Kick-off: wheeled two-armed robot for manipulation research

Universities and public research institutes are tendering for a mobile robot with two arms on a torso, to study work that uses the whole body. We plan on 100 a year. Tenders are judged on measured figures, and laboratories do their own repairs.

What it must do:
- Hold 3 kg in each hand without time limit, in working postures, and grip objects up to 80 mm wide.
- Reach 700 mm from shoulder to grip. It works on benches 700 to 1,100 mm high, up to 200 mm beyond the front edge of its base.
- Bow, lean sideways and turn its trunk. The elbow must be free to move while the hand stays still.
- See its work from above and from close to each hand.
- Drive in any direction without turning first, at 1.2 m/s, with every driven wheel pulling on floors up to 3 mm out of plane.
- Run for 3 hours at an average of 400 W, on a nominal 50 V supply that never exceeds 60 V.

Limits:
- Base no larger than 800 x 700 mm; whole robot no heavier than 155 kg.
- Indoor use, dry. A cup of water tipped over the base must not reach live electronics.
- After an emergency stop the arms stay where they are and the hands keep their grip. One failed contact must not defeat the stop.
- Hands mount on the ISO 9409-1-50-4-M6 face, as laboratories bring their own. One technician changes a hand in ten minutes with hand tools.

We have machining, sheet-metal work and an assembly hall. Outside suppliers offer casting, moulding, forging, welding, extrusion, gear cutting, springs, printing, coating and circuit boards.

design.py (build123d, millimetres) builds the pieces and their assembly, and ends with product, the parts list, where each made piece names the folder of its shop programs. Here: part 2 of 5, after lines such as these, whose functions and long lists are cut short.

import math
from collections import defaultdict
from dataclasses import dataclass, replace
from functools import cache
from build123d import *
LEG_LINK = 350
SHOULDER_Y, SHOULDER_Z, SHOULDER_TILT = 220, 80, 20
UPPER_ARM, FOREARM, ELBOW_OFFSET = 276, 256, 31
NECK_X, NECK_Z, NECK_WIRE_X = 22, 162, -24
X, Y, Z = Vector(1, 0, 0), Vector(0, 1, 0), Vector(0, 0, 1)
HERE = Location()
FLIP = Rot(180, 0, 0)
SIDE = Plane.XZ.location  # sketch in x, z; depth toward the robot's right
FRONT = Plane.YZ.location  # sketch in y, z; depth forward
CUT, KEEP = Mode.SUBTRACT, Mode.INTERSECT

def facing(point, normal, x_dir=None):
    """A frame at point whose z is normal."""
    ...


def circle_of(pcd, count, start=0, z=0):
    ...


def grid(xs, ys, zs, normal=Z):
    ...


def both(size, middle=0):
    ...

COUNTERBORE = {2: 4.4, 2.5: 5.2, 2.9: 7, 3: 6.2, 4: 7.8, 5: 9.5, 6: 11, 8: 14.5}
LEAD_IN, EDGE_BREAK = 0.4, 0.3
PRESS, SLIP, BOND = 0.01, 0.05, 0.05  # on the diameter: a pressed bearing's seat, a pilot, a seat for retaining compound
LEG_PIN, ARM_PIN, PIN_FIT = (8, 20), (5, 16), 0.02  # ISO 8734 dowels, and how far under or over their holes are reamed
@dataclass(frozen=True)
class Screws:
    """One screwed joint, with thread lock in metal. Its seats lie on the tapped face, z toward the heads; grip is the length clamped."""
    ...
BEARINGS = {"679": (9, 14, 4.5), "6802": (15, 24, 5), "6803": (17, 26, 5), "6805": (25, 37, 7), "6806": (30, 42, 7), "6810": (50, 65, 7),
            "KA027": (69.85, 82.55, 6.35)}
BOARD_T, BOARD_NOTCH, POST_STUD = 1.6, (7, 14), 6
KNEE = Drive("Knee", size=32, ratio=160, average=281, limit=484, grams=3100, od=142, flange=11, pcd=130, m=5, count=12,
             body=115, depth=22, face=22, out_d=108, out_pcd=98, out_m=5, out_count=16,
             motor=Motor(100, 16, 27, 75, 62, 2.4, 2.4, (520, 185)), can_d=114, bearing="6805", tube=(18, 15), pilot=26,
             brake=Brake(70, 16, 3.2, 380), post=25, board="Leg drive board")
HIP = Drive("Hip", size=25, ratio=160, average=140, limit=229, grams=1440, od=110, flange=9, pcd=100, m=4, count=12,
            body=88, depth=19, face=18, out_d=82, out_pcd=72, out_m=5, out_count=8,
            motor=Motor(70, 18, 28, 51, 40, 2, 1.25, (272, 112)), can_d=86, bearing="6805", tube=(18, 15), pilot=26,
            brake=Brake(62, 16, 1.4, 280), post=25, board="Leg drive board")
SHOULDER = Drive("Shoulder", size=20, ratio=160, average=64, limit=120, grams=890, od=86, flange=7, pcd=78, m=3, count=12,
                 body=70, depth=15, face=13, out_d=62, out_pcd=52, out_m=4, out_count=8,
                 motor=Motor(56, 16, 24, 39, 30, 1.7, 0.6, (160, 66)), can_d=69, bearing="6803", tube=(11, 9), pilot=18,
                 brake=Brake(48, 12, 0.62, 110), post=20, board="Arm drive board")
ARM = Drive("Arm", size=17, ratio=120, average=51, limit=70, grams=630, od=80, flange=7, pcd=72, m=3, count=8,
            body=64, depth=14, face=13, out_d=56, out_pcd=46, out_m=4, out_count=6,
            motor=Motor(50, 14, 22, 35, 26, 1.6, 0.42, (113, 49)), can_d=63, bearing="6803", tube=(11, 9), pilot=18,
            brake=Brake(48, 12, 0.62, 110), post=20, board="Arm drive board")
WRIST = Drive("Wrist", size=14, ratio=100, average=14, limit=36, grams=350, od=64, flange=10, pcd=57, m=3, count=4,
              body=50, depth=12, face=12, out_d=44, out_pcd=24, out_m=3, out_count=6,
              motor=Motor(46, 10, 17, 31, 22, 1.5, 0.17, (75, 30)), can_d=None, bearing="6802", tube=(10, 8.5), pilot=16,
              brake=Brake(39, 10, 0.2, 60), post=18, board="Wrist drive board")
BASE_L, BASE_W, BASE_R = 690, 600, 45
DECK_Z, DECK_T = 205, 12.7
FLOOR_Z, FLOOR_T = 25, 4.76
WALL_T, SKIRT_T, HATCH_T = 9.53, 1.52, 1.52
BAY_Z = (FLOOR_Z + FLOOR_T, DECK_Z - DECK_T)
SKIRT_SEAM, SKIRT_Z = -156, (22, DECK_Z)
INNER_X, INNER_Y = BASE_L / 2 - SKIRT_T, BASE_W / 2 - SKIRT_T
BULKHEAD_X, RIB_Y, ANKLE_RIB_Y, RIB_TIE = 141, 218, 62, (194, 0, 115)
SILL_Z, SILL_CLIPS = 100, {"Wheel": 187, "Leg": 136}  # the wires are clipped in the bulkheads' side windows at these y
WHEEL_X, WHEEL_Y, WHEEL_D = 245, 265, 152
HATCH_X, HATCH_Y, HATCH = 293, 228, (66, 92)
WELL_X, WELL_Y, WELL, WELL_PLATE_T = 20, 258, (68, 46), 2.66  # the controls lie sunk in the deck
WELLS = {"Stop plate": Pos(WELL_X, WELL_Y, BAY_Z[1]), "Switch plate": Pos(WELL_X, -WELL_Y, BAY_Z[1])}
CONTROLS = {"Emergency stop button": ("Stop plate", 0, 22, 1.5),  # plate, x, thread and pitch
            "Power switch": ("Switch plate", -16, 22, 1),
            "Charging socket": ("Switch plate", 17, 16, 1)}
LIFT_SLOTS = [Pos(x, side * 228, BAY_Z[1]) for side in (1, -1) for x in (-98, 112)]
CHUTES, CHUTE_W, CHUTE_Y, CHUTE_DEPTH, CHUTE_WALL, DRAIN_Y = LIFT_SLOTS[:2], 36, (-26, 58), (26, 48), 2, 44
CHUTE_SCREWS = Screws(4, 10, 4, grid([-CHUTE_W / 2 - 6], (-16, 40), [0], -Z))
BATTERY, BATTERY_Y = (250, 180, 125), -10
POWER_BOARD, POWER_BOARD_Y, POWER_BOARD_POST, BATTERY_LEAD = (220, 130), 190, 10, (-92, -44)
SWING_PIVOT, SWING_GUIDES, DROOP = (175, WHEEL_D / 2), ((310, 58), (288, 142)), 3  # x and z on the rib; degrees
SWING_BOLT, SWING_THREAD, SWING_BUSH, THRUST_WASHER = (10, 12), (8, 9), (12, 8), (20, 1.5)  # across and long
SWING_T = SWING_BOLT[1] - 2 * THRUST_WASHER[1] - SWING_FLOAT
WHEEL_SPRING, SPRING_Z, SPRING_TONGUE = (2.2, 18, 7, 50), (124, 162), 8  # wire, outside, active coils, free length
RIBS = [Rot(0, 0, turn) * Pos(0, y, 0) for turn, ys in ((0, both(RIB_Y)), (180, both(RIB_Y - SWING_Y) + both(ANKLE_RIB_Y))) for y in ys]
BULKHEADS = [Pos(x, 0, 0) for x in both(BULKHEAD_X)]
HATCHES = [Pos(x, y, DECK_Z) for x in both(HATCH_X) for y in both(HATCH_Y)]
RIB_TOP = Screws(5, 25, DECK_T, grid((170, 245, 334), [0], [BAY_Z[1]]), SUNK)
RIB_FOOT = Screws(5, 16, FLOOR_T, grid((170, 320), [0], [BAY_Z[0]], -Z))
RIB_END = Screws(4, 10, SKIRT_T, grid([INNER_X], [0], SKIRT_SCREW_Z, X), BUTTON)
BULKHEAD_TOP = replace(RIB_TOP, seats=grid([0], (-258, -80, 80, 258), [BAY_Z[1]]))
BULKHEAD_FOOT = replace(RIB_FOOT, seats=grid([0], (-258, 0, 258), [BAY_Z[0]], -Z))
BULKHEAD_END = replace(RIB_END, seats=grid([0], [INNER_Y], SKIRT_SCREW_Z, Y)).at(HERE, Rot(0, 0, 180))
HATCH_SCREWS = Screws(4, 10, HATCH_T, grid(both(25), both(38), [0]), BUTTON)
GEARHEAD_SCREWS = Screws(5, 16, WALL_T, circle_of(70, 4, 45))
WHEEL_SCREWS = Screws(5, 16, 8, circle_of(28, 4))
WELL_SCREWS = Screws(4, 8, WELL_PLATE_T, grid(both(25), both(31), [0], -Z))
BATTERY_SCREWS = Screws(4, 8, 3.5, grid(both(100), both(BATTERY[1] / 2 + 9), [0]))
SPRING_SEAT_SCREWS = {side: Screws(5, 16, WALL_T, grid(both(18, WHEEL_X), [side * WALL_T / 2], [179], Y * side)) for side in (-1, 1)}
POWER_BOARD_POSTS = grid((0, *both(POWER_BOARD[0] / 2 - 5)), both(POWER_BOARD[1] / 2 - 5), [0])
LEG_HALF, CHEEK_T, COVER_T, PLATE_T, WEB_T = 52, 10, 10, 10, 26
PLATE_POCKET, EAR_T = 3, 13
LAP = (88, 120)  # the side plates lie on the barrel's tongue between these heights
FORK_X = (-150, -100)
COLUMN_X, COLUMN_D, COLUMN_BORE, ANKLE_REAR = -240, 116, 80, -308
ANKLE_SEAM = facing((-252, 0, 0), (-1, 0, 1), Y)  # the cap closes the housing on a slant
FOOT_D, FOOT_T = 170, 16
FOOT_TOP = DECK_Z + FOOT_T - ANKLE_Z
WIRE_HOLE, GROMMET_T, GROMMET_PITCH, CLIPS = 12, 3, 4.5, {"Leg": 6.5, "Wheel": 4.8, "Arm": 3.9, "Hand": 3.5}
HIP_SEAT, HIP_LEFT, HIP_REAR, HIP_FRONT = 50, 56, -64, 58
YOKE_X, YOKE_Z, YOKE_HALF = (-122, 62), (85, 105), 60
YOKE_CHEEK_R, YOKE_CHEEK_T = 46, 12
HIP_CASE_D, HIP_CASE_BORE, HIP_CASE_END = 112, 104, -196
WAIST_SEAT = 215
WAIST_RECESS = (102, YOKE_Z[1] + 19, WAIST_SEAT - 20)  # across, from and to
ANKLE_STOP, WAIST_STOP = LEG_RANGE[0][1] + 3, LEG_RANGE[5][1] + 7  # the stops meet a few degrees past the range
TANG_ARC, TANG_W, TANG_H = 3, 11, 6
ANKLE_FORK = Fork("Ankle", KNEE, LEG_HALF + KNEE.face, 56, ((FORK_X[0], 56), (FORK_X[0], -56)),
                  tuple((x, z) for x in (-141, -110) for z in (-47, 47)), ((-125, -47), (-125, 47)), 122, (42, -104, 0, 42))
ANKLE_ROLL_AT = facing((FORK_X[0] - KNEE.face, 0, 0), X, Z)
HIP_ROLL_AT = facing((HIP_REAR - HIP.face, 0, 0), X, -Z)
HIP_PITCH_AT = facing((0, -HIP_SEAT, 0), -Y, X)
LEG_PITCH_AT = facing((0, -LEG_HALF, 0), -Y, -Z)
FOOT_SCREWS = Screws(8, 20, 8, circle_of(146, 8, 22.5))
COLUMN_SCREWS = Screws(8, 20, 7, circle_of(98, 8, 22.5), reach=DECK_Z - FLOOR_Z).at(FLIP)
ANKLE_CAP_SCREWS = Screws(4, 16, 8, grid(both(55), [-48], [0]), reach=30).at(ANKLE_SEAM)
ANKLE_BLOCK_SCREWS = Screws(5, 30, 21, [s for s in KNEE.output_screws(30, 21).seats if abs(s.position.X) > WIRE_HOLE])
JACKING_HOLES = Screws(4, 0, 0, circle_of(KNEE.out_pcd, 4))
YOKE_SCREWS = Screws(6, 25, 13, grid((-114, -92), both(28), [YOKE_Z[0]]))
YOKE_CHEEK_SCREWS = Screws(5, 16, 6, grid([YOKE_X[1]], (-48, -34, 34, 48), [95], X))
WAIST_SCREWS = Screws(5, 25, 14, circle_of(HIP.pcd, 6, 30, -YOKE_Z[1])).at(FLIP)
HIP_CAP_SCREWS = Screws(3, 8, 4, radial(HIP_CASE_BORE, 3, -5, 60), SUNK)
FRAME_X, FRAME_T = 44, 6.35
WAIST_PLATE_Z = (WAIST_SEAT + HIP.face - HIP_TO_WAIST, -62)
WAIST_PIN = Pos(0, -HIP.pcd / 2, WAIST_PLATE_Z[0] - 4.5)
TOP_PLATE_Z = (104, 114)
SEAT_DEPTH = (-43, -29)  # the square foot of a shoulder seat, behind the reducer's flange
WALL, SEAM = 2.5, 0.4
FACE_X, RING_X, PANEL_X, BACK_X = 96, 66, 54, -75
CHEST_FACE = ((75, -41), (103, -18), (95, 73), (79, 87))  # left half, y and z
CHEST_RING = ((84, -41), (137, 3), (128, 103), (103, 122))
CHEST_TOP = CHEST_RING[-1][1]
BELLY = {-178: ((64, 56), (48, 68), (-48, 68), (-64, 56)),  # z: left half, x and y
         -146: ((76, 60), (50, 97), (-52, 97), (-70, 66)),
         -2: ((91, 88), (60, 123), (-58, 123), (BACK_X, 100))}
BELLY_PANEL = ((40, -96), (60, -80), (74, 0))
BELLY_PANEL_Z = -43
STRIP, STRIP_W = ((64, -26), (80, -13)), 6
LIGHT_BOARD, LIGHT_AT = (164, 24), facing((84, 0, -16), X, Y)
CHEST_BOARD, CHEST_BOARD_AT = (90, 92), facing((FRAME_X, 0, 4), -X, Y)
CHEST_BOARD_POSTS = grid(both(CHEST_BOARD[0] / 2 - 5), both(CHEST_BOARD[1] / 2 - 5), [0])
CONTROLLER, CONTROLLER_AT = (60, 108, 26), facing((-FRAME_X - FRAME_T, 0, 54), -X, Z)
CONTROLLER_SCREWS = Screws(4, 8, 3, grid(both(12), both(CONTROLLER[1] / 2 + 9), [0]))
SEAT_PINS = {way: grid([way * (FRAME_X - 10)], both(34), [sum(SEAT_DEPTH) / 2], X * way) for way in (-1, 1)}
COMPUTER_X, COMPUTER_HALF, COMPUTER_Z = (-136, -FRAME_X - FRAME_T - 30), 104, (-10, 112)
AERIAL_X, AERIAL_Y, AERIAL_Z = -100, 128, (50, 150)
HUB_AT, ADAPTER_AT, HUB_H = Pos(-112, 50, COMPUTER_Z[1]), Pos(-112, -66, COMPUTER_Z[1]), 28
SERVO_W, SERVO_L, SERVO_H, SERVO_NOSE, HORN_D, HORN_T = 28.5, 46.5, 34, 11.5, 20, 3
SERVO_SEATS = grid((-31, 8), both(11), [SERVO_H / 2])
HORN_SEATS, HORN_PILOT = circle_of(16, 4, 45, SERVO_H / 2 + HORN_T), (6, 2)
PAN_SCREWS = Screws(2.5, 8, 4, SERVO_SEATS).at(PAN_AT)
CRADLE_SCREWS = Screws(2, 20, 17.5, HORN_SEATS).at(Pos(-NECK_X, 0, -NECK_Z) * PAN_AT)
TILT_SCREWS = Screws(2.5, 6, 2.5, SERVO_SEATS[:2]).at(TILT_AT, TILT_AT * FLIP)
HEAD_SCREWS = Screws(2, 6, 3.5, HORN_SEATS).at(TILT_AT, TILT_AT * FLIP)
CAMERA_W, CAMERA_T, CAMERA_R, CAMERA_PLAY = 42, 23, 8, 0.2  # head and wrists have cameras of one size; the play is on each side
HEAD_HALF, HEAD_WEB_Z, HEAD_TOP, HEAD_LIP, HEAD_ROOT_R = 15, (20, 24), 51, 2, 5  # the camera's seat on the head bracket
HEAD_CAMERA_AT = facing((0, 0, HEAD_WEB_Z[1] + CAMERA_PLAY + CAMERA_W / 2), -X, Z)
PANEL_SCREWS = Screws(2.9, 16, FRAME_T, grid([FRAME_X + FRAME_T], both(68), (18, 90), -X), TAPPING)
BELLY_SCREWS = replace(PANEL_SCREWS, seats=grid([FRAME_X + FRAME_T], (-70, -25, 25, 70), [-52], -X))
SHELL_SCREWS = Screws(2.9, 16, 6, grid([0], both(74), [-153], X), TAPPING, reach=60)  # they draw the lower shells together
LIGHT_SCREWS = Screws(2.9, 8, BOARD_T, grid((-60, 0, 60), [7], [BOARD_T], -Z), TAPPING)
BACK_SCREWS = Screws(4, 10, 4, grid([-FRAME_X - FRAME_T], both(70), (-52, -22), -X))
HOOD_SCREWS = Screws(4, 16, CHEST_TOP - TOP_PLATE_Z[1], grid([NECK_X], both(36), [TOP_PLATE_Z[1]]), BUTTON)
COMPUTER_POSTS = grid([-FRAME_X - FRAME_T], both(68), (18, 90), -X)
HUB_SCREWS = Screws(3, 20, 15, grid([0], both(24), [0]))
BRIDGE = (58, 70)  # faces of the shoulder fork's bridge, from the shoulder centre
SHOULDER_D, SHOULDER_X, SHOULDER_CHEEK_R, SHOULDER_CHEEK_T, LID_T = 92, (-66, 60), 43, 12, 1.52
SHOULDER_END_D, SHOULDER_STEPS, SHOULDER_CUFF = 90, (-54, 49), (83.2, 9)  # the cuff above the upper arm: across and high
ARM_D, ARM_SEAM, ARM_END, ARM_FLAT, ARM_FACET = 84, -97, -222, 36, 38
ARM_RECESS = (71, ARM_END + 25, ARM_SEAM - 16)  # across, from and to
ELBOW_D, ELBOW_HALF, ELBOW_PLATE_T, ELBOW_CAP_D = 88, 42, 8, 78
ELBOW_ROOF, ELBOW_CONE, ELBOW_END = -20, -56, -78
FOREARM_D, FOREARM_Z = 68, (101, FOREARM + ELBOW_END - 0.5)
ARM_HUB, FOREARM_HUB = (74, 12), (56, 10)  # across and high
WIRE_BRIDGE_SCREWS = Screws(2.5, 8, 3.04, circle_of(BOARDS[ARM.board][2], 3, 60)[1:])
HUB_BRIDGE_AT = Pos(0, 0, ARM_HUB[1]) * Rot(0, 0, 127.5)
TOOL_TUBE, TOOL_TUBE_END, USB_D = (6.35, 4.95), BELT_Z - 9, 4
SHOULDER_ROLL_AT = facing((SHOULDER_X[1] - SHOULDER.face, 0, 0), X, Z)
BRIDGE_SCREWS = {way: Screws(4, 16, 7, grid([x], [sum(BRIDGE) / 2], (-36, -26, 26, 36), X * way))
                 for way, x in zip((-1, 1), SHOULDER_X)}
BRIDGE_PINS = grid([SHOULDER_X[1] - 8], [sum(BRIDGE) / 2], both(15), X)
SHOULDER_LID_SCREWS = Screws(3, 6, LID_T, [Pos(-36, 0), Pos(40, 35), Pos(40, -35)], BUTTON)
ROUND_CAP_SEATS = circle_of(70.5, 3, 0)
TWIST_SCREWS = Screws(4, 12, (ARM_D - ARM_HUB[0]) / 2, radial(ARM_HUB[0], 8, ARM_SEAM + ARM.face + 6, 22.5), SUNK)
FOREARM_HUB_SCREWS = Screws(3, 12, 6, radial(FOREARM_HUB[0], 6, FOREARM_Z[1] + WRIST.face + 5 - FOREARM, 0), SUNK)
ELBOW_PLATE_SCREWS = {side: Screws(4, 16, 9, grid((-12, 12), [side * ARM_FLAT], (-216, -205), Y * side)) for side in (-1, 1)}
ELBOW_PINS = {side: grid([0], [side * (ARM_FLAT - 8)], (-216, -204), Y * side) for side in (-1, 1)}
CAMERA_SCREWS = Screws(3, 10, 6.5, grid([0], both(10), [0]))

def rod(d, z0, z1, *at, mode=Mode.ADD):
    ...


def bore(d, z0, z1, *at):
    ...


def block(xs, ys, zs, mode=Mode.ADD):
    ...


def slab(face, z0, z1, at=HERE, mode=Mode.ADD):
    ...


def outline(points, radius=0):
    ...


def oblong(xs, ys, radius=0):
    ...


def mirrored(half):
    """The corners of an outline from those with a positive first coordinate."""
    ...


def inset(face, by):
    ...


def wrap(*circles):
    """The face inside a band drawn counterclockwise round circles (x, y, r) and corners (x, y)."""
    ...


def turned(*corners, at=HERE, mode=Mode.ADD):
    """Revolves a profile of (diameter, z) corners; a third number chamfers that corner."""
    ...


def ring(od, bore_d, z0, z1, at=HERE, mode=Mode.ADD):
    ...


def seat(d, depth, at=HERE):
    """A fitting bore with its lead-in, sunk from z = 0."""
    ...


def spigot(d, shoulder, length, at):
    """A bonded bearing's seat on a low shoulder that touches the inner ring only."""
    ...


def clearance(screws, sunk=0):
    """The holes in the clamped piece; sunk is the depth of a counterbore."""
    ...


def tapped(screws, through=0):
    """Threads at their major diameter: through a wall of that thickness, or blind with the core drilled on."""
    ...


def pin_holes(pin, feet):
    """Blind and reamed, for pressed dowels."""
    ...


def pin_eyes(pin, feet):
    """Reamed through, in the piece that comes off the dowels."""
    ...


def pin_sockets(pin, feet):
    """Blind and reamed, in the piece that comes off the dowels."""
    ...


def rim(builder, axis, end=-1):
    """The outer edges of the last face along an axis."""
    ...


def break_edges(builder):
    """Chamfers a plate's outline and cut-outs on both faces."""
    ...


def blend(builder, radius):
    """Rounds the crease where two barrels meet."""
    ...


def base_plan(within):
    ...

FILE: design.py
def make_floor_plate():
    with BuildPart() as plate:
        slab(base_plan(SKIRT_T + 1), FLOOR_Z, BAY_Z[0])
        for x in both(BULKHEAD_X + 165):
            for y in both(RIB_Y + 58):
                slab(oblong(both(150, x), both(50, y), 8), FLOOR_Z, BAY_Z[0], mode=CUT)  # wheel wells
        bore(COLUMN_D - 2, FLOOR_Z, BAY_Z[0], Pos(COLUMN_X, 0))  # the driver reaches the column's screws
        for at in CHUTES:
            slab(oblong(both(CHUTE_W / 2), (DRAIN_Y, 100), 6), -DECK_Z, 0, at, CUT)
        break_edges(plate)
        clearance(RIB_FOOT.at(*RIBS))
        clearance(BULKHEAD_FOOT.at(*BULKHEADS))
        for screws, y in ((BATTERY_SCREWS, BATTERY_Y), (Screws(2.5, POST_STUD, 0, POWER_BOARD_POSTS), POWER_BOARD_Y)):
            tapped(screws.at(Pos(0, y, BAY_Z[0])), FLOOR_T)
    return plate.part


def make_bulkhead():
    with BuildPart() as wall:
        block(both(WALL_T / 2), both(INNER_Y), BAY_Z)
        for y in (-190, 0, 190):
            slab(oblong(both(80, y), (SILL_Z if y else 55, 165), 20), *both(WALL_T), FRONT, CUT)
        for screws in (BULKHEAD_TOP, BULKHEAD_FOOT, BULKHEAD_END):
            tapped(screws)
    return wall.part


def motor_seat(thickness=WALL_T):
    axle = facing((WHEEL_X, -thickness / 2, WHEEL_D / 2), Y, X)
    bore(50.4, 0, thickness, axle)
    clearance(GEARHEAD_SCREWS.at(axle))


def swing_bolts(side):
    """On a rib's face: the pivot, then the two guides."""
    return Screws(*SWING_THREAD, 0, [facing((x, side * WALL_T / 2, z), Y * side) for x, z in (SWING_PIVOT, *SWING_GUIDES)])


def make_chassis_rib(sprung=False):
    with BuildPart() as rib:
        block((BULKHEAD_X + WALL_T / 2 + 0.5, INNER_X), both(WALL_T / 2), BAY_Z)
        slab(oblong((WHEEL_X - 70, WHEEL_X + (28 if sprung else 70)), (120, 165), 12), *both(WALL_T), SIDE, CUT)
        slab(wrap(*((x, RIB_TIE[2] - 10, 5) for x in both(2, RIB_TIE[0]))), *both(WALL_T), SIDE, CUT)  # for a cable tie
        if sprung:
            slab(oblong(both(34, WHEEL_X), both(35.5, WHEEL_D / 2 - 2.5), 6), *both(WALL_T), SIDE, CUT)  # the gearhead swings here
            tapped(swing_bolts(1), WALL_T)
            tapped(SPRING_SEAT_SCREWS[1], WALL_T)
        else:
            motor_seat()
        for screws in (RIB_TOP, RIB_FOOT, RIB_END):
            tapped(screws)
    return rib.part


def make_swing_arm():
    pivot, seat_z = Vector(SWING_PIVOT), SPRING_Z[0]
    with BuildPart() as arm:
        slab(outline([(161, 62), (212, 41), (324, 44), (324, 80), (302, 160), (272, 160), (266, seat_z), (230, seat_z), (161, 88)], 5),
             *both(SWING_T / 2), SIDE)
        block(both(SPRING_TONGUE / 2, WHEEL_X), both(SWING_T / 2), (seat_z, seat_z + SPRING_TONGUE))
        motor_seat(SWING_T)
        bore(SWING_BUSH[0] - PIN_FIT, *both(WALL_T), SIDE * Pos(pivot))
        for guide, span in zip(map(Vector, SWING_GUIDES), ((0, DROOP + 1), (-2, DROOP))):  # one slot's end bears the robot, the other's ends the droop
            ends = [pivot + (guide - pivot).rotate(Axis.Z, angle) for angle in span]
            way = (ends[1] - ends[0]).normalized() * 0.3
            slab(wrap(*((p.X, p.Y, SWING_BOLT[0] / 2 + 0.3) for p in (ends[0] + way, ends[1] - way))), *both(WALL_T), SIDE, CUT)
    return arm.part


def make_spring_seat():
    with BuildPart() as plate:
        slab(oblong(both(27, WHEEL_X), (SPRING_Z[1], BAY_Z[1] - 1), 3), *both(WALL_T / 2), SIDE)
        block(both(SPRING_TONGUE / 2, WHEEL_X), both(WALL_T / 2), (SPRING_Z[1] - SPRING_TONGUE, SPRING_Z[1]))
        clearance(SPRING_SEAT_SCREWS[1].at(Pos(0, -WALL_T)))
    return plate.part


def make_deck():
    zs = BAY_Z[1], DECK_Z
    with BuildPart() as deck:
        slab(base_plan(SKIRT_T + 0.4), *zs)
        for hatch in HATCHES:
            slab(oblong(both(18), both(30), 8), -DECK_T, 0, hatch, CUT)
        for well in WELLS.values():
            slab(oblong(both(WELL[0] / 2), both(WELL[1] / 2), 10), 0, DECK_T, well, CUT)
        for at in LIFT_SLOTS:
            slab(wrap((0, -8, 12), (0, 8, 12)), 0, DECK_T, at, CUT)  # for lifting hooks
        bore(COLUMN_D - 2, *zs, Pos(COLUMN_X, 0))
        break_edges(deck)
        tapped(WELL_SCREWS.at(*WELLS.values()))
        tapped(CHUTE_SCREWS.at(*CHUTES))
        clearance(RIB_TOP.at(*RIBS))
        clearance(BULKHEAD_TOP.at(*BULKHEADS))
        tapped(HATCH_SCREWS.at(*HATCHES), DECK_T)
        tapped(FOOT_SCREWS.at(Pos(COLUMN_X, 0, DECK_Z)), DECK_T)
    return deck.part


def make_drip_chute():
    (back, lip), (shallow, deep), wall = CHUTE_Y, CHUTE_DEPTH, CHUTE_WALL
    with BuildPart() as chute:
        slab(outline([(back, 0), (back, -shallow), (lip, -deep), (lip, 0)]), *both(CHUTE_W / 2), FRONT)
        slab(oblong((-CHUTE_W / 2 - 12, 0), (back, lip - 8), 3), -CHUTE_SCREWS.grip, 0)
        slab(outline([(back + wall, 0), (back + wall, wall - shallow), (lip, wall - deep), (lip, 0)]), *both(CHUTE_W / 2 - wall), FRONT, CUT)
        clearance(CHUTE_SCREWS)
    return chute.part


def make_hatch():
    with BuildPart() as hatch:
        slab(oblong(both(HATCH[0] / 2), both(HATCH[1] / 2), 5), 0, HATCH_T)
        clearance(HATCH_SCREWS)
        bore(3.4, 0, HATCH_T, *grid(both(23), both(18), [0]))  # for a laser scanner
    return hatch.part


def make_well_plate(name):
    with BuildPart() as plate:
        slab(oblong(both(40), both(38), 5), -WELL_PLATE_T, 0)
        clearance(WELL_SCREWS)
        for host, x, thread, _ in CONTROLS.values():
            if host == name:
                bore(thread + 0.3, -WELL_PLATE_T, 0, Pos(x, 0))  # IEC 60947-5-1 and GX16 panel holes
    return plate.part


def skirt_screws(way):
    return BULKHEAD_END.at(BULKHEADS[0]) if way > 0 else RIB_END.at(*RIBS[2:4])


def make_skirt(way):
    with BuildPart() as skirt:
        slab(base_plan(0), *SKIRT_Z)
        slab(base_plan(SKIRT_T), *SKIRT_Z, mode=CUT)
        block((SKIRT_SEAM + way * SEAM, way * BASE_L), both(BASE_W), SKIRT_Z, KEEP)
        chamfer(skirt.edges().filter_by(lambda e: e.length > 2 * SKIRT_T), EDGE_BREAK)
        clearance(skirt_screws(way))
    return skirt.part


def make_wheel_motor():
    with BuildPart() as motor:
        slab(oblong(both(31), both(31), 5), -62, 0)
        slab(oblong(both(30), both(30), 8), -140, -62)
        rod(50, 0, 8)
        bore(40.4, -12, 8)
        tapped(GEARHEAD_SCREWS, 10)
    return motor.part


def make_wheel_motor_flange():
    reach = WHEEL_Y - 4 - RIB_Y + WALL_T / 2
    with BuildPart() as flange:
        rod(40, -reach - 11.8, 0)
        tapped(WHEEL_SCREWS, 10)
    return flange.part


def make_mecanum_wheel(hand):  # the rollers are drawn fast to the hub
    with BuildPart() as wheel:
        turned((0, 0), (96, 0), (96, -14), (108, -14), (108, 22), (96, 22), (96, 8), (0, 8))
        for frame in circle_of(WHEEL_D - 28, 12, 0, 4):
            turned((0, -29), (20, -29), (26, -14), (28, 0), (26, 14), (20, 29), (0, 29), at=frame * Rot(45 * hand, 0, 0))
        clearance(WHEEL_SCREWS)
    return wheel.part


def make_footed_case(size, screws, fins=0):
    with BuildPart() as case:
        slab(oblong(both(size[0] / 2), both(size[1] / 2), 6), 0, size[2])
        block(both(size[0] / 2 - 10), both(size[1] / 2 + 16), (0, screws.grip))
        clearance(screws)
        if fins:
            with Locations((0, 0, size[2])), GridLocations(12, 0, fins, 1):
                Box(7, size[1], 20, mode=CUT)
    return case.part


def make_stop_button():  # head, body and contact blocks are drawn as one
    with BuildPart() as button:
        turned((0, -47), (22, -47), (22, 0), (29.5, 0), (29.5, 8, 1), (22, 8), (22, 15), (40, 15), (40, 28, 3), (0, 28))
    return button.part


def make_power_switch():  # button and body are drawn as one
    with BuildPart() as button:
        turned((0, -37), (22, -37), (22, 0), (25, 0), (25, 2.2, 1), (17, 2.2), (17, 2.5), (0, 2.5))
    return button.part


def make_charging_socket():
    with BuildPart() as shell:
        turned((0, -12), (16, -12), (16, -2.5), (19, -2.5), (19, 0), (16, 0), (16, 11.5, LEAD_IN), (13.2, 11.5), (13.2, 1), (0, 1))
    return shell.part


def make_panel_nut(thread, across, height):
    with BuildPart() as nut:
        with BuildSketch():
            RegularPolygon(across / 2, 6, major_radius=False)
            Circle(thread / 2, mode=CUT)
        extrude(amount=-height)
    return nut.part

# ================================================================ leg
def make_ankle_foot():
    with BuildPart() as foot:
        turned((70, 0), (FOOT_D, 0, LEAD_IN), (FOOT_D, FOOT_T, 1.5), (COLUMN_BORE - SLIP, FOOT_T),
               (COLUMN_BORE - SLIP, FOOT_T + 3, LEAD_IN), (70, FOOT_T + 3, 1))
        clearance(FOOT_SCREWS, FOOT_T)
        clearance(COLUMN_SCREWS.at(Pos(0, 0, FOOT_T)), FOOT_T)
    return foot.part


def make_ankle_housing():
    front, foot = ANKLE_ROLL_AT.position.X, Pos(COLUMN_X, 0, FOOT_TOP)
    with BuildPart() as housing:
        rod(KNEE.od, ANKLE_REAR - front, 0, ANKLE_ROLL_AT)
        rod(COLUMN_D, 0, -FOOT_TOP, foot)
        blend(housing, 8.5)
        split(bisect_by=Plane(ANKLE_SEAM), keep=Keep.BOTTOM)
        seat(KNEE.body, front - ANKLE_REAR, ANKLE_ROLL_AT)
        seat(COLUMN_BORE, -FOOT_TOP, foot * FLIP)
        tapped(KNEE.flange_screws.at(ANKLE_ROLL_AT))
        tapped(COLUMN_SCREWS.at(foot))
        tapped(ANKLE_CAP_SCREWS)
    return housing.part


def make_ankle_cap():
    front, end = ANKLE_ROLL_AT.position.X, ANKLE_REAR - 10
    low, high = ((x, x - ANKLE_SEAM.position.X) for x in (ANKLE_REAR, front))
    with BuildPart() as cap:
        rod(KNEE.od, end, front, FRONT)
        fillet(rim(cap, Axis.X, 0), 9.5)
        bore(KNEE.body, end + 3, front, FRONT)
        bore(KNEE.od - 12, end + 5, ANKLE_SEAM.position.X, FRONT)
        slab(outline([(ANKLE_REAR, -KNEE.od), (front, -KNEE.od), high, low]), *both(KNEE.od), SIDE, CUT)
        clearance(ANKLE_CAP_SCREWS, 40)
    return cap.part


def make_ankle_block():
    face = facing((FORK_X[0], 0, 0), X, Z)
    with BuildPart() as cross:
        block(FORK_X, both(ANKLE_FORK.half), both(ANKLE_FORK.radius))
        bore(150, *both(60), Pos(FORK_X[1] + 55, 0))
        slab(oblong(both(32), both(28), 12), FORK_X[0] + 12, FORK_X[1], FRONT, CUT)
        seat(KNEE.pilot, 12, face * FLIP)
        clearance(ANKLE_BLOCK_SCREWS.at(face), 50)
        bore(WIRE_HOLE, -ANKLE_FORK.half, 0, ANKLE_FORK.wire_at)
        for side in (-1, 1):
            tapped(ANKLE_FORK.root_screws(side))
            pin_holes(LEG_PIN, ANKLE_FORK.root_pins(side))
        slab(bow(KNEE, ANKLE_STOP + TANG_ARC, TANG_W + 1), 0, TANG_H + 0.5, face, CUT)  # the stop's tang runs here
    return cross.part


def bow(d, half_angle, width):
    """A slot's outline along a drive's screw circle, about +y."""
    with BuildSketch(mode=Mode.PRIVATE) as slot:
        SlotArc(Edge.make_circle(d.pcd / 2, start_angle=90 - half_angle, end_angle=90 + half_angle), width)
    return slot.face()


def make_ankle_stop():
    with BuildPart() as stop:
        slab(bow(KNEE, 180 / KNEE.count, TANG_W), KNEE.flange, KNEE.stop_screws.grip)
        slab(bow(KNEE, TANG_ARC, TANG_W), KNEE.flange, KNEE.face + TANG_H)
        clearance(KNEE.stop_screws)
    return stop.part


def make_waist_stop():
    width = HIP.od - HIP.pcd
    with BuildPart() as stop:
        slab(bow(HIP, 180 - WAIST_STOP - math.degrees((width + LEG_PIN[0]) / HIP.pcd), width), HIP.flange, HIP.face - 0.5)
        clearance(HIP.stop_screws, 5)
    return stop.part


def make_cheek(fork, side):
    """The right cheek is screwed to the drive's output and passes the wires; the left one holds the far bearing."""
    inner = facing((0, side * fork.half, 0), Y * side, X)
    with BuildPart() as cheek:
        front, low = fork.root[1]
        corners = fork.root if fork is ANKLE_FORK else (*fork.root, (front, low + WEB_T + 14))
        slab(wrap((0, 0, fork.radius), *corners), -side * fork.half, -side * (fork.half + CHEEK_T), SIDE)
        chamfer(rim(cheek, Axis.Y, -(side > 0)), 1)
        if side < 0:
            seat(fork.drive.pilot, CHEEK_T, inner * FLIP)
            clearance(cheek_screws(fork).at(fork.output_at), 5)
            bore(WIRE_HOLE, 0, CHEEK_T, fork.wire_at)
            if fork.drive is KNEE:
                tapped(JACKING_HOLES.at(fork.cover_frame(side)), CHEEK_T)
        else:
            seat(BEARINGS["6810"][1], 7.5, inner * FLIP)
            bore(60, 0, CHEEK_T, inner)
        clearance(fork.root_screws(side), fork.screw[0])
        pin_eyes(LEG_PIN, fork.root_pins(side))
        tapped(fork.cover_screws.at(fork.cover_frame(side)), CHEEK_T)
    return cheek.part


def cheek_screws(fork):
    return fork.drive.output_screws(16, 5)


def make_oval_cover(fork):
    r, x, z, tail = fork.cover
    length = math.hypot(x, z)
    with BuildPart() as cover:
        slab(wrap((0, 0, r), (length, 0, tail)), 0, COVER_T)
        chamfer(rim(cover, Axis.Z), 3)
        slab(wrap((0, 0, r - 13), (length + 11, 0, tail - 16)), 0, COVER_T - 1.5, mode=CUT)
        clearance(fork.cover_screws, COVER_T)
    return cover.part


def make_bearing_cap(d, height):
    """Closes a barrel behind the board and carries the far cheek's bearing."""
    with BuildPart() as cap:
        top, room = height - 0.6, d.body - 8
        turned((room, -3), (d.body - SLIP, -3, LEAD_IN), (d.body - SLIP, 0), (d.od, 0), (d.od, d.flange, 0.5),
               (d.body, d.flange), (d.body, top, 0.5), (53, top), (53, height), (50 - BOND, height), (50 - BOND, height + 7, LEAD_IN),
               (42, height + 7), (42, top - 3.5), (room, top - 3.5))
        clearance(d.cap_screws, 2.5)
    return cap.part


@cache
def link_outline(link):
    radius, (rear, front) = KNEE.od / 2, link.span
    with BuildSketch() as side:
        add(wrap((0, 0, radius), (front, link.top), (rear, link.top)))
        if link.throat:  # hollow at the back, so that the knee folds
            add(outline([(link.throat, 0), (rear, link.top), (-100, link.top), (-100, 0)]), mode=CUT)
            Circle(radius)
            fillet(side.vertices().sort_by_distance((link.throat, radius))[0], 14)
    return side.face()


def make_leg_barrel(link):
    with BuildPart() as barrel:
        slab(link_outline(link), *both(LEG_HALF), SIDE)
        block(both(100), both(100), (LAP[1], LEG_LINK), CUT)
        for side in (-1, 1):
            block(both(100), (side * (LEG_HALF - PLATE_T), side * LEG_HALF), LAP, CUT)
            tapped(link.lap_screws(side))
        bore(LEG_PIN[0] - PIN_FIT, *both(2 * LEG_HALF), *link.lap_pins(1))  # reamed through, so that both plates' dowels are in line
        seat(KNEE.body, 2 * LEG_HALF, LEG_PITCH_AT)
        bore(WIRE_HOLE, 0, LAP[1], Pos(link.middle, 28))
        tapped(KNEE.flange_screws.at(LEG_PITCH_AT))
        tapped(KNEE.cap_screws.at(facing((0, LEG_HALF, 0), Y, X)))
    return barrel.part


def make_side_plate(link, side):
    inner, outer = LEG_HALF - PLATE_T, link.fork.half + CHEEK_T
    section = [(inner, LAP[0] + 0.2), (LEG_HALF, LAP[0] + 0.2), (LEG_HALF, link.ramp), (outer, link.top - 4),
               (outer, link.top), (inner, link.top)]
    with BuildPart() as plate:
        slab(outline([(side * y, z) for y, z in section]), *both(100), FRONT)
        fillet(plate.edges().sort_by_distance((0, side * LEG_HALF, link.ramp))[0], 10)
        slab(link_outline(link), *both(100), SIDE, KEEP)
        for zs in ((LAP[1] + 6, link.ramp - 27), (link.ramp - 17, link.top - 6)):
            slab(oblong((link.span[0] + 6, link.span[1] - 12), zs, 6), -side * inner, -side * (inner + PLATE_POCKET), SIDE, CUT)
        clearance(link.lap_screws(side), 5)
        pin_sockets(LEG_PIN, link.lap_pins(side))
        tapped(link.web_screws(side))
        pin_holes(ARM_PIN, link.web_pins(side))
        tapped(link.blanking_screws(side), PLATE_T)
        bore(COUNTERBORE[3], 0, 5, *link.blanking_screws(side).seats)
    return plate.part


def make_web(link):
    with BuildPart() as web:
        block(link.span, both(link.fork.half), (link.top, link.top + WEB_T))
        block(link.span, both(LEG_HALF - PLATE_T), (link.top, link.top + WEB_T - 12), CUT)
        bore(WIRE_HOLE, link.top, link.top + WEB_T, Pos(round(link.fork.wire_at.position.X), -30))
        for side in (-1, 1):
            for rear, front, top in link.fork.ears:
                block((rear, front), (side * (link.fork.half - EAR_T), side * link.fork.half), (link.top + WEB_T, LEG_LINK + top))
            clearance(link.web_screws(side), 7)
            pin_sockets(ARM_PIN, link.web_pins(side))
            screws = link.fork.root_screws(side).at(Pos(0, 0, LEG_LINK))
            for at in screws.seats:
                tapped(replace(screws, seats=[at]), EAR_T * (at.position.Z > link.top + WEB_T))
            for at in (Pos(0, 0, LEG_LINK) * foot for foot in link.fork.root_pins(side)):
                pin_holes(LEG_PIN, [at * Pos(0, 0, -2 * (at.position.Z > link.top + WEB_T))])  # right through an ear
    return web.part


def make_hip_cross():
    rear = facing((HIP_REAR, 0, 0), X, -Z)
    with BuildPart() as cross:
        slab(outline([(HIP_REAR, -42), (-30, -56), (30, -56), (HIP_FRONT, -42), (HIP_FRONT, 42), (30, 56), (-30, 56),
                      (HIP_REAR, 42)], 12), -HIP_LEFT, HIP_SEAT, SIDE)
        spigot(BEARINGS["6806"][0], YOKE_X[1] - HIP_FRONT, 7, facing((HIP_FRONT, 0, 0), X))
        seat(HIP.body, HIP_SEAT + HIP_LEFT, HIP_PITCH_AT)
        slab(wrap((-45, 0, 8), (-30, 0, 8)), -HIP_LEFT, 6, SIDE, CUT)  # wire way to the roll axis
        seat(HIP.pilot, 24, rear * FLIP)
        screws = HIP.output_screws(20, 12).at(rear)
        clearance(screws)
        bore(10, screws.grip, HIP_FRONT - HIP_REAR, *screws.seats)  # the driver reaches through the front wall
        tapped(HIP.flange_screws.at(HIP_PITCH_AT))
        tapped(HIP.cap_screws.at(facing((0, HIP_LEFT, 0), Y, X)))
    return cross.part


def make_hip_housing():
    front = HIP_ROLL_AT.position.X
    with BuildPart() as housing:
        slab(wrap((0, 0, HIP_CASE_D / 2 + 1), (40, YOKE_Z[0]), (-40, YOKE_Z[0])), YOKE_X[0], front, FRONT)
        rod(HIP_CASE_D, HIP_CASE_END, YOKE_X[0], FRONT)
        seat(HIP.body, 20, HIP_ROLL_AT)
        bore(HIP_CASE_BORE, HIP_CASE_END, front - 18, FRONT)
        bore(WIRE_HOLE, 0, YOKE_Z[0], Pos(-110, 0))
        tapped(HIP.flange_screws.at(HIP_ROLL_AT))
        tapped(YOKE_SCREWS)
        clearance(HIP_CAP_SCREWS.at(facing((HIP_CASE_END, 0, 0), -X, Z)))
    return housing.part


def make_hip_cap():
    with BuildPart() as cap:
        turned((0, 5), (94, 5), (94, -9), (HIP_CASE_BORE - 0.1, -9, LEAD_IN), (HIP_CASE_BORE - 0.1, 0), (HIP_CASE_D, 0),
               (HIP_CASE_D, 8, 4), (0, 8))
        tapped(HIP_CAP_SCREWS, 6)
    return cap.part


def make_yoke_plate():
    with BuildPart() as plate:
        slab(outline([(YOKE_X[1], -YOKE_HALF), (YOKE_X[1], YOKE_HALF), (-45, YOKE_HALF), (YOKE_X[0], 40), (YOKE_X[0], -40),
                      (-45, -YOKE_HALF)], 3), *YOKE_Z)
        bore(80, *YOKE_Z)
        slab(wrap((-110, 0, 7), (-30, 0, 7)), YOKE_Z[0], YOKE_Z[0] + 13, mode=CUT)  # wire way
        clearance(YOKE_SCREWS, 7)
        clearance(WAIST_SCREWS, 6)
        tapped(YOKE_CHEEK_SCREWS)
    return plate.part


def make_yoke_cheek():
    with BuildPart() as cheek:
        with BuildSketch(Plane.YZ.offset(YOKE_X[1])) as face:
            Polygon(*mirrored([(26, 0), (26, 60), (YOKE_HALF - 3, YOKE_Z[0]), (YOKE_HALF - 3, YOKE_Z[1])]), align=None)
            Circle(YOKE_CHEEK_R)
            fillet(face.vertices().filter_by_position(Axis.Y, 20, 70), 12)
        extrude(amount=YOKE_CHEEK_T)
        chamfer(rim(cheek, Axis.X), 1)
        inner = facing((YOKE_X[1], 0, 0), -X)
        seat(BEARINGS["6806"][1], 7.5, inner)
        bore(38, -9, 0, inner)
        clearance(YOKE_CHEEK_SCREWS, 6)
    return cheek.part


def waist_housing_blank():
    with BuildPart() as blank:
        turned((HIP.body, YOKE_Z[1]), (HIP_CASE_D, YOKE_Z[1], 0.5), (HIP_CASE_D, WAIST_SEAT, 0.5), (HIP.body, WAIST_SEAT, LEAD_IN))
    return blank.part


def make_waist_housing():
    with BuildPart() as housing:
        add(waist_housing_blank())
        bore(*WAIST_RECESS)
        tapped(WAIST_SCREWS)
        tapped(HIP.flange_screws.at(Pos(0, 0, WAIST_SEAT)))
    return housing.part


# ================================================================ chest and neck
def fork_frame(side):
    """At the shoulder centre, with y along the pitch axis toward the chest."""
    return Rot(90 + side * (90 + SHOULDER_TILT), 0, 0)


def shoulder_pitch_at(side):
    return Pos(0, side * SHOULDER_Y, SHOULDER_Z) * fork_frame(side) * facing((0, BRIDGE[1] + SHOULDER.face, 0), -Y, X)


def frame_screws(way):
    """Through the front or rear frame plate into waist plate, top plate and a shoulder seat (in its own frame)."""
    return [Screws(m, 16, FRAME_T, grid([way * FRAME_X], ys, [sum(zs) / 2], X * way))
            for m, ys, zs in ((5, (-50, -30, 30, 50), WAIST_PLATE_Z), (4, (-55, 55), TOP_PLATE_Z), (6, (-24, 24), SEAT_DEPTH))]


def frame_plate_screws(way):
    waist, top, seats = frame_screws(way)
    return waist, top, seats.at(*(shoulder_pitch_at(side) for side in (-1, 1)))


def make_waist_plate():
    with BuildPart() as plate:
        block(both(FRAME_X), both(60), WAIST_PLATE_Z)
        seat(HIP.pilot, 14, Pos(0, 0, WAIST_PLATE_Z[0]) * FLIP)
        clearance(HIP.output_screws(16, 9).at(Pos(0, 0, WAIST_PLATE_Z[0])), 5)
        bore(LEG_PIN[0] - PIN_FIT, 0, LEG_PIN[1], WAIST_PIN)
        for way in (-1, 1):
            tapped(frame_screws(way)[0])
    return plate.part


def make_top_plate():
    with BuildPart() as plate:
        block(both(FRAME_X), both(65), TOP_PLATE_Z)
        bore(HORN_D + 1, *TOP_PLATE_Z, Pos(NECK_X, 0))
        bore(WIRE_HOLE, *TOP_PLATE_Z, Pos(NECK_WIRE_X, 0))
        for y in both(39):
            slab(oblong((-29, 13), both(20, y), 10), *TOP_PLATE_Z, mode=CUT)
        clearance(PAN_SCREWS, 6)
        tapped(HOOD_SCREWS, 10)
        for way in (-1, 1):
            tapped(frame_screws(way)[1])
    return plate.part


def make_frame_plate(way):
    xs = way * FRAME_X, way * (FRAME_X + FRAME_T)
    with BuildPart() as plate:
        slab(outline(mirrored([(62, WAIST_PLATE_Z[0]), (90, -52), (112, -7), (127, 5), (126, 20), (100, 84), (76, TOP_PLATE_Z[1])]), 5), *xs, FRONT)
        slab(oblong(both(45), (52, 92), 10) if way > 0 else oblong(both(56), (-45, 90), 14), *xs, FRONT, CUT)
        for screws in frame_plate_screws(way):
            clearance(screws)
        pin_eyes(ARM_PIN, [shoulder_pitch_at(side) * at for side in (-1, 1) for at in SEAT_PINS[way]])
        if way > 0:
            slab(oblong(both(32), (-40, 34), 12), *xs, FRONT, CUT)
            clearance(PANEL_SCREWS)
            clearance(BELLY_SCREWS)
            tapped(Screws(2.5, POST_STUD, 0, CHEST_BOARD_POSTS).at(CHEST_BOARD_AT), FRAME_T)
        else:
            tapped(BACK_SCREWS, FRAME_T)
            tapped(CONTROLLER_SCREWS.at(CONTROLLER_AT), FRAME_T)
            tapped(Screws(4, POST_STUD, 0, COMPUTER_POSTS), FRAME_T)
    return plate.part


def make_shoulder_seat():
    with BuildPart() as mount:
        block(both(FRAME_X), both(SHOULDER.od / 2), SEAT_DEPTH)
        rod(SHOULDER.od - 1, SEAT_DEPTH[1], 0)
        seat(SHOULDER.body, -SEAT_DEPTH[0])
        tapped(SHOULDER.flange_screws)
        for way in (-1, 1):
            tapped(frame_screws(way)[2])
            pin_holes(ARM_PIN, SEAT_PINS[way])
    return mount.part


@cache
def breast(within):
    """The faceted body of the chest panel, so far inside its skin."""
    rim_face, front = (inset(outline(mirrored(half)), within) if within else outline(mirrored(half)) for half in (CHEST_RING, CHEST_FACE))
    rows = (PANEL_X - abs(within), rim_face), (RING_X - within / 2, rim_face), (FACE_X - within, front)
    return Solid.make_loft([(FRONT * Pos(0, 0, x) * face).outer_wire() for x, face in rows], ruled=True)


@cache
def belly(within):
    """The faceted body of the lower shells, so far inside its skin."""
    rows = []
    for (z, half), lift in zip(BELLY.items(), (within, within / 2, 0)):
        plan = outline([*half, *((x, -y) for x, y in reversed(half))])
        rows.append((Pos(0, 0, z + lift) * (inset(plan, within) if within else plan)).outer_wire())
    return Solid.make_loft(rows, ruled=True)


def strip_outline():
    (y0, z0), (y1, z1) = STRIP
    half = STRIP_W / 2
    return outline(mirrored([(y0 + 1, z0 - half), (y1 + 2, z1 - 2), (y1 - 2, z1 + half), (y0 - 1, z0 + half)]))


def bosses(screws, d, body):
    """Posts from the screws' seats to a shell's wall, with pilot holes for thread-forming screws."""
    for at in screws.seats:
        add(Solid.make_cylinder(d / 2, 60, Plane(at * FLIP)) & body)
    bore(0.8 * screws.m, screws.grip - screws.length - 1.5, 0, *screws.seats)


def make_chest_panel():
    with BuildPart() as panel:
        add(breast(0))
        add(breast(WALL), mode=CUT)
        bosses(PANEL_SCREWS, 9, breast(1))
        bosses(LIGHT_SCREWS.at(LIGHT_AT), 7, breast(1))
        slab(inset(strip_outline(), -0.1), FACE_X - WALL - 1, FACE_X, FRONT, CUT)
    return panel.part


def make_diffuser():
    with BuildPart() as strip:
        slab(strip_outline(), -WALL, 0.5)
        slab(inset(strip_outline(), -2), -WALL - 1.5, -WALL)
        block(both(LIGHT_BOARD[0] / 2), both(50), both(5), KEEP)
    return strip.part


def make_chest_hood():
    section, low = outline(mirrored(CHEST_RING)), max(BELLY) + SEAM
    with BuildPart() as hood:
        slab(section, BACK_X, PANEL_X - SEAM, FRONT)
        slab(inset(section, WALL), BACK_X + WALL, PANEL_X, FRONT, CUT)
        block(both(100), both(150), (-50, low), CUT)
        block((BACK_X, BACK_X + WALL), both(85), (low, 100), CUT)  # the computer closes this window
        for side in (-1, 1):
            slab(wrap((0, -20, 46), (0, 50, 46)), -side * 110, -side * 140, SIDE, CUT)
        rod(10, 0, HOOD_SCREWS.grip - 1, *HOOD_SCREWS.seats)
        clearance(HOOD_SCREWS)
        bore(HORN_D + 4, CHEST_TOP - WALL, CHEST_TOP, Pos(NECK_X, 0))
        bore(WIRE_HOLE, CHEST_TOP - WALL, CHEST_TOP, Pos(NECK_WIRE_X, 0))
    return hood.part


def make_lower_shell(way):
    with BuildPart() as shell:
        add(belly(0))
        add(belly(WALL), mode=CUT)
        bore(HIP_CASE_D + 5, min(BELLY), min(BELLY) + WALL + 1)
        block((way * SEAM / 2, way * 150), both(150), both(200), KEEP)
        if way > 0:
            slab(inset(outline(mirrored(CHEST_RING)), -SEAM), PANEL_X - SEAM, FACE_X, FRONT, CUT)
            bosses(BELLY_SCREWS, 9, belly(1))
            for at in SHELL_SCREWS.seats:
                add(Solid.make_cylinder(5.5, FACE_X, Plane(at)) & belly(1))
            clearance(SHELL_SCREWS, FACE_X)
        else:
            bosses(SHELL_SCREWS, 9, belly(1))
            for at in BACK_SCREWS.seats:
                add(Solid.make_cylinder(6.5, 40, Plane(at)) & belly(1))
            clearance(BACK_SCREWS, 40)
    return shell.part


def belly_panel_at():
    (z0, low), (z1, high) = list(BELLY.items())[1:]
    slope = (high[0][0] - low[0][0]) / (z1 - z0)
    return facing((low[0][0] + slope * (BELLY_PANEL_Z - z0), 0, BELLY_PANEL_Z), (1, 0, -slope), Y)


def make_belly_panel():
    foot = outline(mirrored(BELLY_PANEL))
    crown = outline(mirrored([(y - dy, z + dz) for (y, z), (dy, dz) in zip(BELLY_PANEL, ((4, 8), (8, 5), (10, 0)))]))
    with BuildPart() as panel:
        loft([foot, Pos(0, 0, 1) * foot, Pos(0, 0, 6) * crown], ruled=True)
    return panel.part


def make_user_computer():
    with BuildPart() as case:
        slab(oblong(both(COMPUTER_HALF), COMPUTER_Z, 6), *COMPUTER_X, FRONT)
        with Locations((COMPUTER_X[0], 0, sum(COMPUTER_Z) / 2)), GridLocations(0, 10, 1, 11):
            Box(20, 6, 130, mode=CUT)
        clearance(Screws(4, 10, 4, COMPUTER_POSTS).at(Pos(-30, 0, 0)), 60)
        tapped(HUB_SCREWS.at(HUB_AT, ADAPTER_AT), 7)
        for side in (-1, 1):
            bore(6, -7, 0, facing((AERIAL_X, side * COMPUTER_HALF, AERIAL_Z[0]), Y * side))
    return case.part


def make_aerial():
    reach = AERIAL_Y - COMPUTER_HALF
    with BuildPart() as aerial:
        turned((0, -6), (6, -6), (6, 0), (9, 0), (9, reach), (0, reach))
        turned((0, -8), (12, -8), (12, 25), (8, AERIAL_Z[1] - AERIAL_Z[0], 1.5), (0, AERIAL_Z[1] - AERIAL_Z[0]), at=facing((0, 0, reach), X))
    return aerial.part


def make_usb_box(round_socket=False):
    with BuildPart() as hub:
        slab(oblong(both(15), both(30), 5), 0, HUB_H)
        chamfer(rim(hub, Axis.Z), 1.5)
        clearance(HUB_SCREWS, HUB_H)
        if round_socket:
            ring(16, 11, 15, 24, FRONT * Pos(8, HUB_H - 10))
    return hub.part


def make_servo_case():
    with BuildPart() as case:
        slab(oblong((SERVO_NOSE - SERVO_L, SERVO_NOSE), both(SERVO_W / 2), 2), *both(SERVO_H / 2))
        bore(8.2, *both(SERVO_H / 2))
        tapped(Screws(2.5, 0, 0, SERVO_SEATS).at(HERE, FLIP), 5)
    return case.part


def make_servo_horn():  # horn and idler are drawn as one
    inner, outer = SERVO_H / 2 + 0.2, SERVO_H / 2 + HORN_T
    with BuildPart() as horn:
        turned((0, -outer), (HORN_D, -outer), (HORN_D, -inner), (8, -inner), (8, inner), (HORN_D, inner), (HORN_D, outer), (0, outer))
        bore(HORN_PILOT[0], outer - HORN_PILOT[1] - 0.3, outer)
        tapped(Screws(2, 0, 0, HORN_SEATS).at(HERE, FLIP), HORN_T)
    return horn.part


def make_neck_cradle():
    floor, foot = SERVO_NOSE - SERVO_L, TOP_PLATE_Z[0] + HORN_T - NECK_Z
    with BuildPart() as cradle:
        block(both(15), both(SERVO_H / 2 + 2.5), (floor - 4, floor + 9))
        block(both(15), both(SERVO_H / 2), (floor - 0.2, floor + 9), CUT)
        rod(HORN_D, foot, floor - 4)
        clearance(CRADLE_SCREWS, 8)
        clearance(TILT_SCREWS)
    return cradle.part


def make_head_bracket():
    """A fork on the tilt servo's horns. The camera stands on its web between two gussets, and is screwed to its back wall."""
    half, (roof, web), back = SERVO_H / 2 + HORN_T, HEAD_WEB_Z, -CAMERA_SCREWS.grip
    sides, room = both(half + HEAD_SCREWS.grip), both(CAMERA_W / 2 + CAMERA_PLAY)
    with BuildPart() as bracket:
        slab(wrap((0, 0, 12), (HEAD_HALF, web), (-HEAD_HALF, web)), *sides, SIDE)
        slab(outline([(back, web), (HEAD_HALF, web), (HEAD_LIP, HEAD_TOP), (back, HEAD_TOP)]), *sides, SIDE)
        fillet(bracket.edges().filter_by(Axis.Y).sort_by_distance((back, 0, web))[0], HEAD_ROOT_R)
        block(both(20), both(half), (-15, roof), CUT)
        slab(oblong(room, room, CAMERA_R), -CAMERA_T, 0, HEAD_CAMERA_AT, CUT)
        clearance(CAMERA_SCREWS.at(HEAD_CAMERA_AT))
        clearance(HEAD_SCREWS)
    return bracket.part

# ================================================================ arm
def make_shoulder_bridge():
    face = facing((0, BRIDGE[1], 0), -Y, X)
    with BuildPart() as bridge:
        block(SHOULDER_X, BRIDGE, both(SHOULDER_CHEEK_R))
        for z in both(50):
            slab(oblong(both(40), both(20, z), 10), -BRIDGE[1], -BRIDGE[0], SIDE, CUT)  # room for the hanging arm
        seat(SHOULDER.pilot, 12, face * FLIP)
        slab(wrap((0, 0, 5), (SHOULDER_X[1], 0, 5)), -BRIDGE[0] - 5, -BRIDGE[0], SIDE, CUT)  # wire way
        clearance(SHOULDER.output_screws(16, 7.5).at(face), 5)
        for screws in BRIDGE_SCREWS.values():
            tapped(screws)
        pin_holes(ARM_PIN, BRIDGE_PINS)
    return bridge.part


def shoulder_outline(within=0, end=BRIDGE[1]):
    r = SHOULDER_CHEEK_R - within
    return wrap((0, 0, r), (end, -r), (end, r))


def make_shoulder_cheek():
    inner = FRONT * Pos(0, 0, SHOULDER_X[1])
    with BuildPart() as cheek:
        slab(shoulder_outline(), 0, SHOULDER_CHEEK_T, inner)
        chamfer(rim(cheek, Axis.X), 1)
        slab(wrap((0, 0, 3), (48.5, 0, 7)), 3.5, SHOULDER_CHEEK_T, inner, CUT)  # wire way
        bore(26, 3.5, SHOULDER_CHEEK_T, inner)
        seat(SHOULDER.pilot, 4, inner * FLIP)
        bore(WIRE_HOLE, 0, 4, inner * Pos(48.5, 0))
        clearance(SHOULDER.output_screws(16, 7.5).at(inner), 5)
        clearance(BRIDGE_SCREWS[1], 5)
        pin_eyes(ARM_PIN, BRIDGE_PINS)
        tapped(SHOULDER_LID_SCREWS.at(inner * Pos(0, 0, SHOULDER_CHEEK_T)))
    return cheek.part


def make_shoulder_cover():
    with BuildPart() as cover:
        slab(shoulder_outline(1, BRIDGE[0]), 0, LID_T)
        clearance(SHOULDER_LID_SCREWS)
    return cover.part


def make_shoulder_rear_cheek():
    inner = FRONT * Pos(0, 0, SHOULDER_X[0])
    with BuildPart() as cheek:
        slab(shoulder_outline(), -SHOULDER_CHEEK_T, 0, inner)
        chamfer(rim(cheek, Axis.X, 0), 1)
        spigot(BEARINGS["KA027"][0], 1.5, 6.5, inner)
        bore(64, -SHOULDER_CHEEK_T, 8, inner)
        clearance(BRIDGE_SCREWS[-1], 5)
        tapped(round_cap_screws().at(inner * Pos(0, 0, -SHOULDER_CHEEK_T) * FLIP))
    return cheek.part


def round_cap_screws():
    return Screws(2.5, 8, 3, ROUND_CAP_SEATS)


def make_round_cap(height):
    with BuildPart() as cap:
        turned((0, height - 1.5), (63, height - 1.5), (63, 0), (ELBOW_CAP_D + 2, 0), (ELBOW_CAP_D + 2, height, 1.5), (0, height))
        clearance(round_cap_screws(), height)
    return cap.part


def make_shoulder_housing():
    rear, front = SHOULDER_X[0] + 1, SHOULDER_X[1] - 1
    hub_face, flange_seat = ARM_SEAM + ARM.face, SHOULDER_ROLL_AT.position.X
    with BuildPart() as housing:
        rod(SHOULDER_D, rear - flange_seat, front - flange_seat, SHOULDER_ROLL_AT)
        rod(ARM_D, ARM_SEAM + 0.5, 0)
        blend(housing, 5)
        for span in zip(SHOULDER_STEPS, (rear, front)):
            ring(SHOULDER_D + 1, SHOULDER_END_D, *span, FRONT, CUT)
        ring(ARM_D + 1, SHOULDER_CUFF[0], ARM_SEAM, ARM_SEAM + SHOULDER_CUFF[1], mode=CUT)
        bore(SHOULDER.od + 1, 0, SHOULDER.face, SHOULDER_ROLL_AT)
        seat(SHOULDER.body, 30, SHOULDER_ROLL_AT)
        bore(79, rear, flange_seat - 22, FRONT)
        seat(BEARINGS["KA027"][1] + BOND, 7.2, facing((rear, 0, 0), -X))
        bore(ARM.od + 1, ARM_SEAM, hub_face - 1)
        seat(ARM_HUB[0], ARM_HUB[1] + 1, Pos(0, 0, hub_face - 1) * FLIP)
        bore(68, hub_face, -15)
        tapped(SHOULDER.flange_screws.at(SHOULDER_ROLL_AT))
        clearance(TWIST_SCREWS)
    return housing.part


def make_twist_hub(d):
    """Screwed to an output, then held in the socket of the link above by radial screws."""
    (across, height), screws = (ARM_HUB, TWIST_SCREWS) if d is ARM else (FOREARM_HUB, FOREARM_HUB_SCREWS)
    with BuildPart() as hub:
        turned((d.pilot, 0, LEAD_IN), (across - SLIP, 0, LEAD_IN), (across - SLIP, height, LEAD_IN), (d.pilot, height, LEAD_IN))
        clearance(hub_screws(d), height)
        if d is ARM:
            tapped(Screws(2.5, POST_STUD, 0, WIRE_BRIDGE_SCREWS.seats).at(HUB_BRIDGE_AT), height)
        tapped(screws.at(Pos(0, 0, height / 2 - screws.seats[0].position.Z)))
    return hub.part


def hub_screws(d):
    return d.output_screws(16, 7.5) if d is ARM else d.output_screws(12, 6.5)


def upper_arm_blank():
    with BuildPart() as blank:
        turned((40, ARM_END), (ARM_D, ARM_END, 1), (ARM_D, ARM_SEAM, 0.5), (ARM.body, ARM_SEAM, LEAD_IN), (ARM.body, ARM_END + 23),
               (40, ARM_END + 23))
    return blank.part


def make_upper_arm():
    with BuildPart() as arm:
        add(upper_arm_blank())
        bore(*ARM_RECESS)
        slab(wrap(*((x, 0, 22) for x in both(9.5))), ARM_END, ARM_END + 23, mode=CUT)
        slab(oblong(both(30), (ARM_END - 20, ARM_SEAM - 18), 10), ARM_FACET, ARM_D, FRONT, CUT)
        for side in (-1, 1):
            block(both(30), (side * ARM_FLAT, side * ARM_D), (ARM_END, ARM_END + 24), CUT)
            tapped(ELBOW_PLATE_SCREWS[side])
            pin_holes(ARM_PIN, ELBOW_PINS[side])
        tapped(ARM.flange_screws.at(Pos(0, 0, ARM_SEAM)))
    return arm.part


def make_cable_strap(d):
    with BuildPart() as strap:
        rod(d + 4, *both(6))
        rod(11, *both(6), Pos(-d / 2 - 4, 0))
        bore(d, *both(6))
        bore(USB_D, *both(6), Pos(-d / 2 - USB_D, 0))
    return strap.part


def elbow_face(side):
    """On an elbow plate's inner face, with x toward the upper arm."""
    return facing((ELBOW_OFFSET, side * ELBOW_HALF, -UPPER_ARM), Y * side, (-1, 0, 1))


def make_elbow_plate(side, driven):
    """The outer plate is dowelled, and screwed to the elbow's output; the inner one takes its place from the far bearing."""
    inner, top = elbow_face(side), ARM_END + 23.5
    with BuildPart() as plate:
        slab(wrap((ELBOW_OFFSET, -UPPER_ARM, ELBOW_CAP_D / 2 + 2), (16, top - 5, 5), (-16, top - 5, 5), (-11, ARM_END - 20, 10)),
             -side * ELBOW_HALF, -side * (ELBOW_HALF + ELBOW_PLATE_T), SIDE)
        chamfer(rim(plate, Axis.Y, -(side > 0)), 1)
        slab(oblong(both(19), (ARM_END, top - 1), 4), -side * ARM_FLAT, -side * ELBOW_HALF, SIDE)
        if driven:
            seat(ARM.pilot, ELBOW_PLATE_T, inner * FLIP)
            pin_eyes(ARM_PIN, ELBOW_PINS[side])
            clearance(ARM.output_screws(12, 3.8).at(inner), 5)
            slab(wrap((30, 0, 4), (52, 0, 4)), 0, 6, inner, CUT)  # wire way, under the barrel's rim
            slab(wrap((0, 0, 4), (28, 0, 4)), 2, ELBOW_PLATE_T, inner, CUT)
        else:
            spigot(BEARINGS["KA027"][0], 1.5, 6.5, inner * FLIP)
            bore(65, -8, ELBOW_PLATE_T, inner)
        clearance(ELBOW_PLATE_SCREWS[side], 5)
        tapped(round_cap_screws().at(inner * Pos(0, 0, ELBOW_PLATE_T) * Rot(0, 0, 60)), ELBOW_PLATE_T if driven else 0)
    return plate.part


def elbow_drive_at(side):
    return facing((0, side * (ELBOW_HALF - ARM.face), 0), Y * side, (-1, 0, -1))


def make_elbow_housing():
    half, stub, back = ELBOW_HALF - 1, Pos(-ELBOW_OFFSET, 0), -ELBOW_OFFSET - FOREARM_D / 2 - 1
    hub_face = FOREARM_Z[1] + WRIST.face - FOREARM
    with BuildPart() as housing:
        slab(wrap((0, 0, ELBOW_D / 2), (back + 40, -24, 40), (back, ELBOW_CONE), (6, ELBOW_CONE)), *both(half), SIDE)
        slab(wrap((back + 22, half - 22, 22), (back + 22, 22 - half, 22), (60, -half), (60, half)), ELBOW_END, 50, mode=KEEP)
        bevel = Solid.make_cone(46, 75, 26, Plane(Pos(back + 45, 0, ELBOW_CONE)))
        add(Solid.make_box(60, 100, 26, Plane((-ELBOW_OFFSET - 60, -50, ELBOW_CONE))) - bevel, mode=CUT)
        rod(FOREARM_D, ELBOW_END, ELBOW_CONE, stub)
        bore(ARM.body, *both(half), SIDE)
        slab(wrap((20, 0, 6), (33, 0, 6)), -2 * half, 0, elbow_drive_at(1), CUT)  # wire way beside the motor
        for side in (-1, 1):
            seat(BEARINGS["KA027"][1] + BOND, 7.2, facing((0, side * half, 0), Y * side))
            bore(ARM.od + 0.6, 0, ARM.face, elbow_drive_at(side))
            tapped(ARM.flange_screws.at(elbow_drive_at(side)))
        between_screws = [SIDE * Rot(0, 0, angle + aside) * Pos(36.5, 0) for angle in range(-45, 181, 45) for aside in (-12, 0, 12)]
        bore(6.5, *both(half), *between_screws)  # to lighten it
        bore(WRIST.od + 1, ELBOW_END, hub_face - 1, stub)
        seat(FOREARM_HUB[0], FOREARM_HUB[1] + 1, stub * Pos(0, 0, hub_face - 1) * FLIP)
        bore(FOREARM_HUB[0] - 6, hub_face, ELBOW_ROOF, stub)
        clearance(FOREARM_HUB_SCREWS.at(stub))
    return housing.part
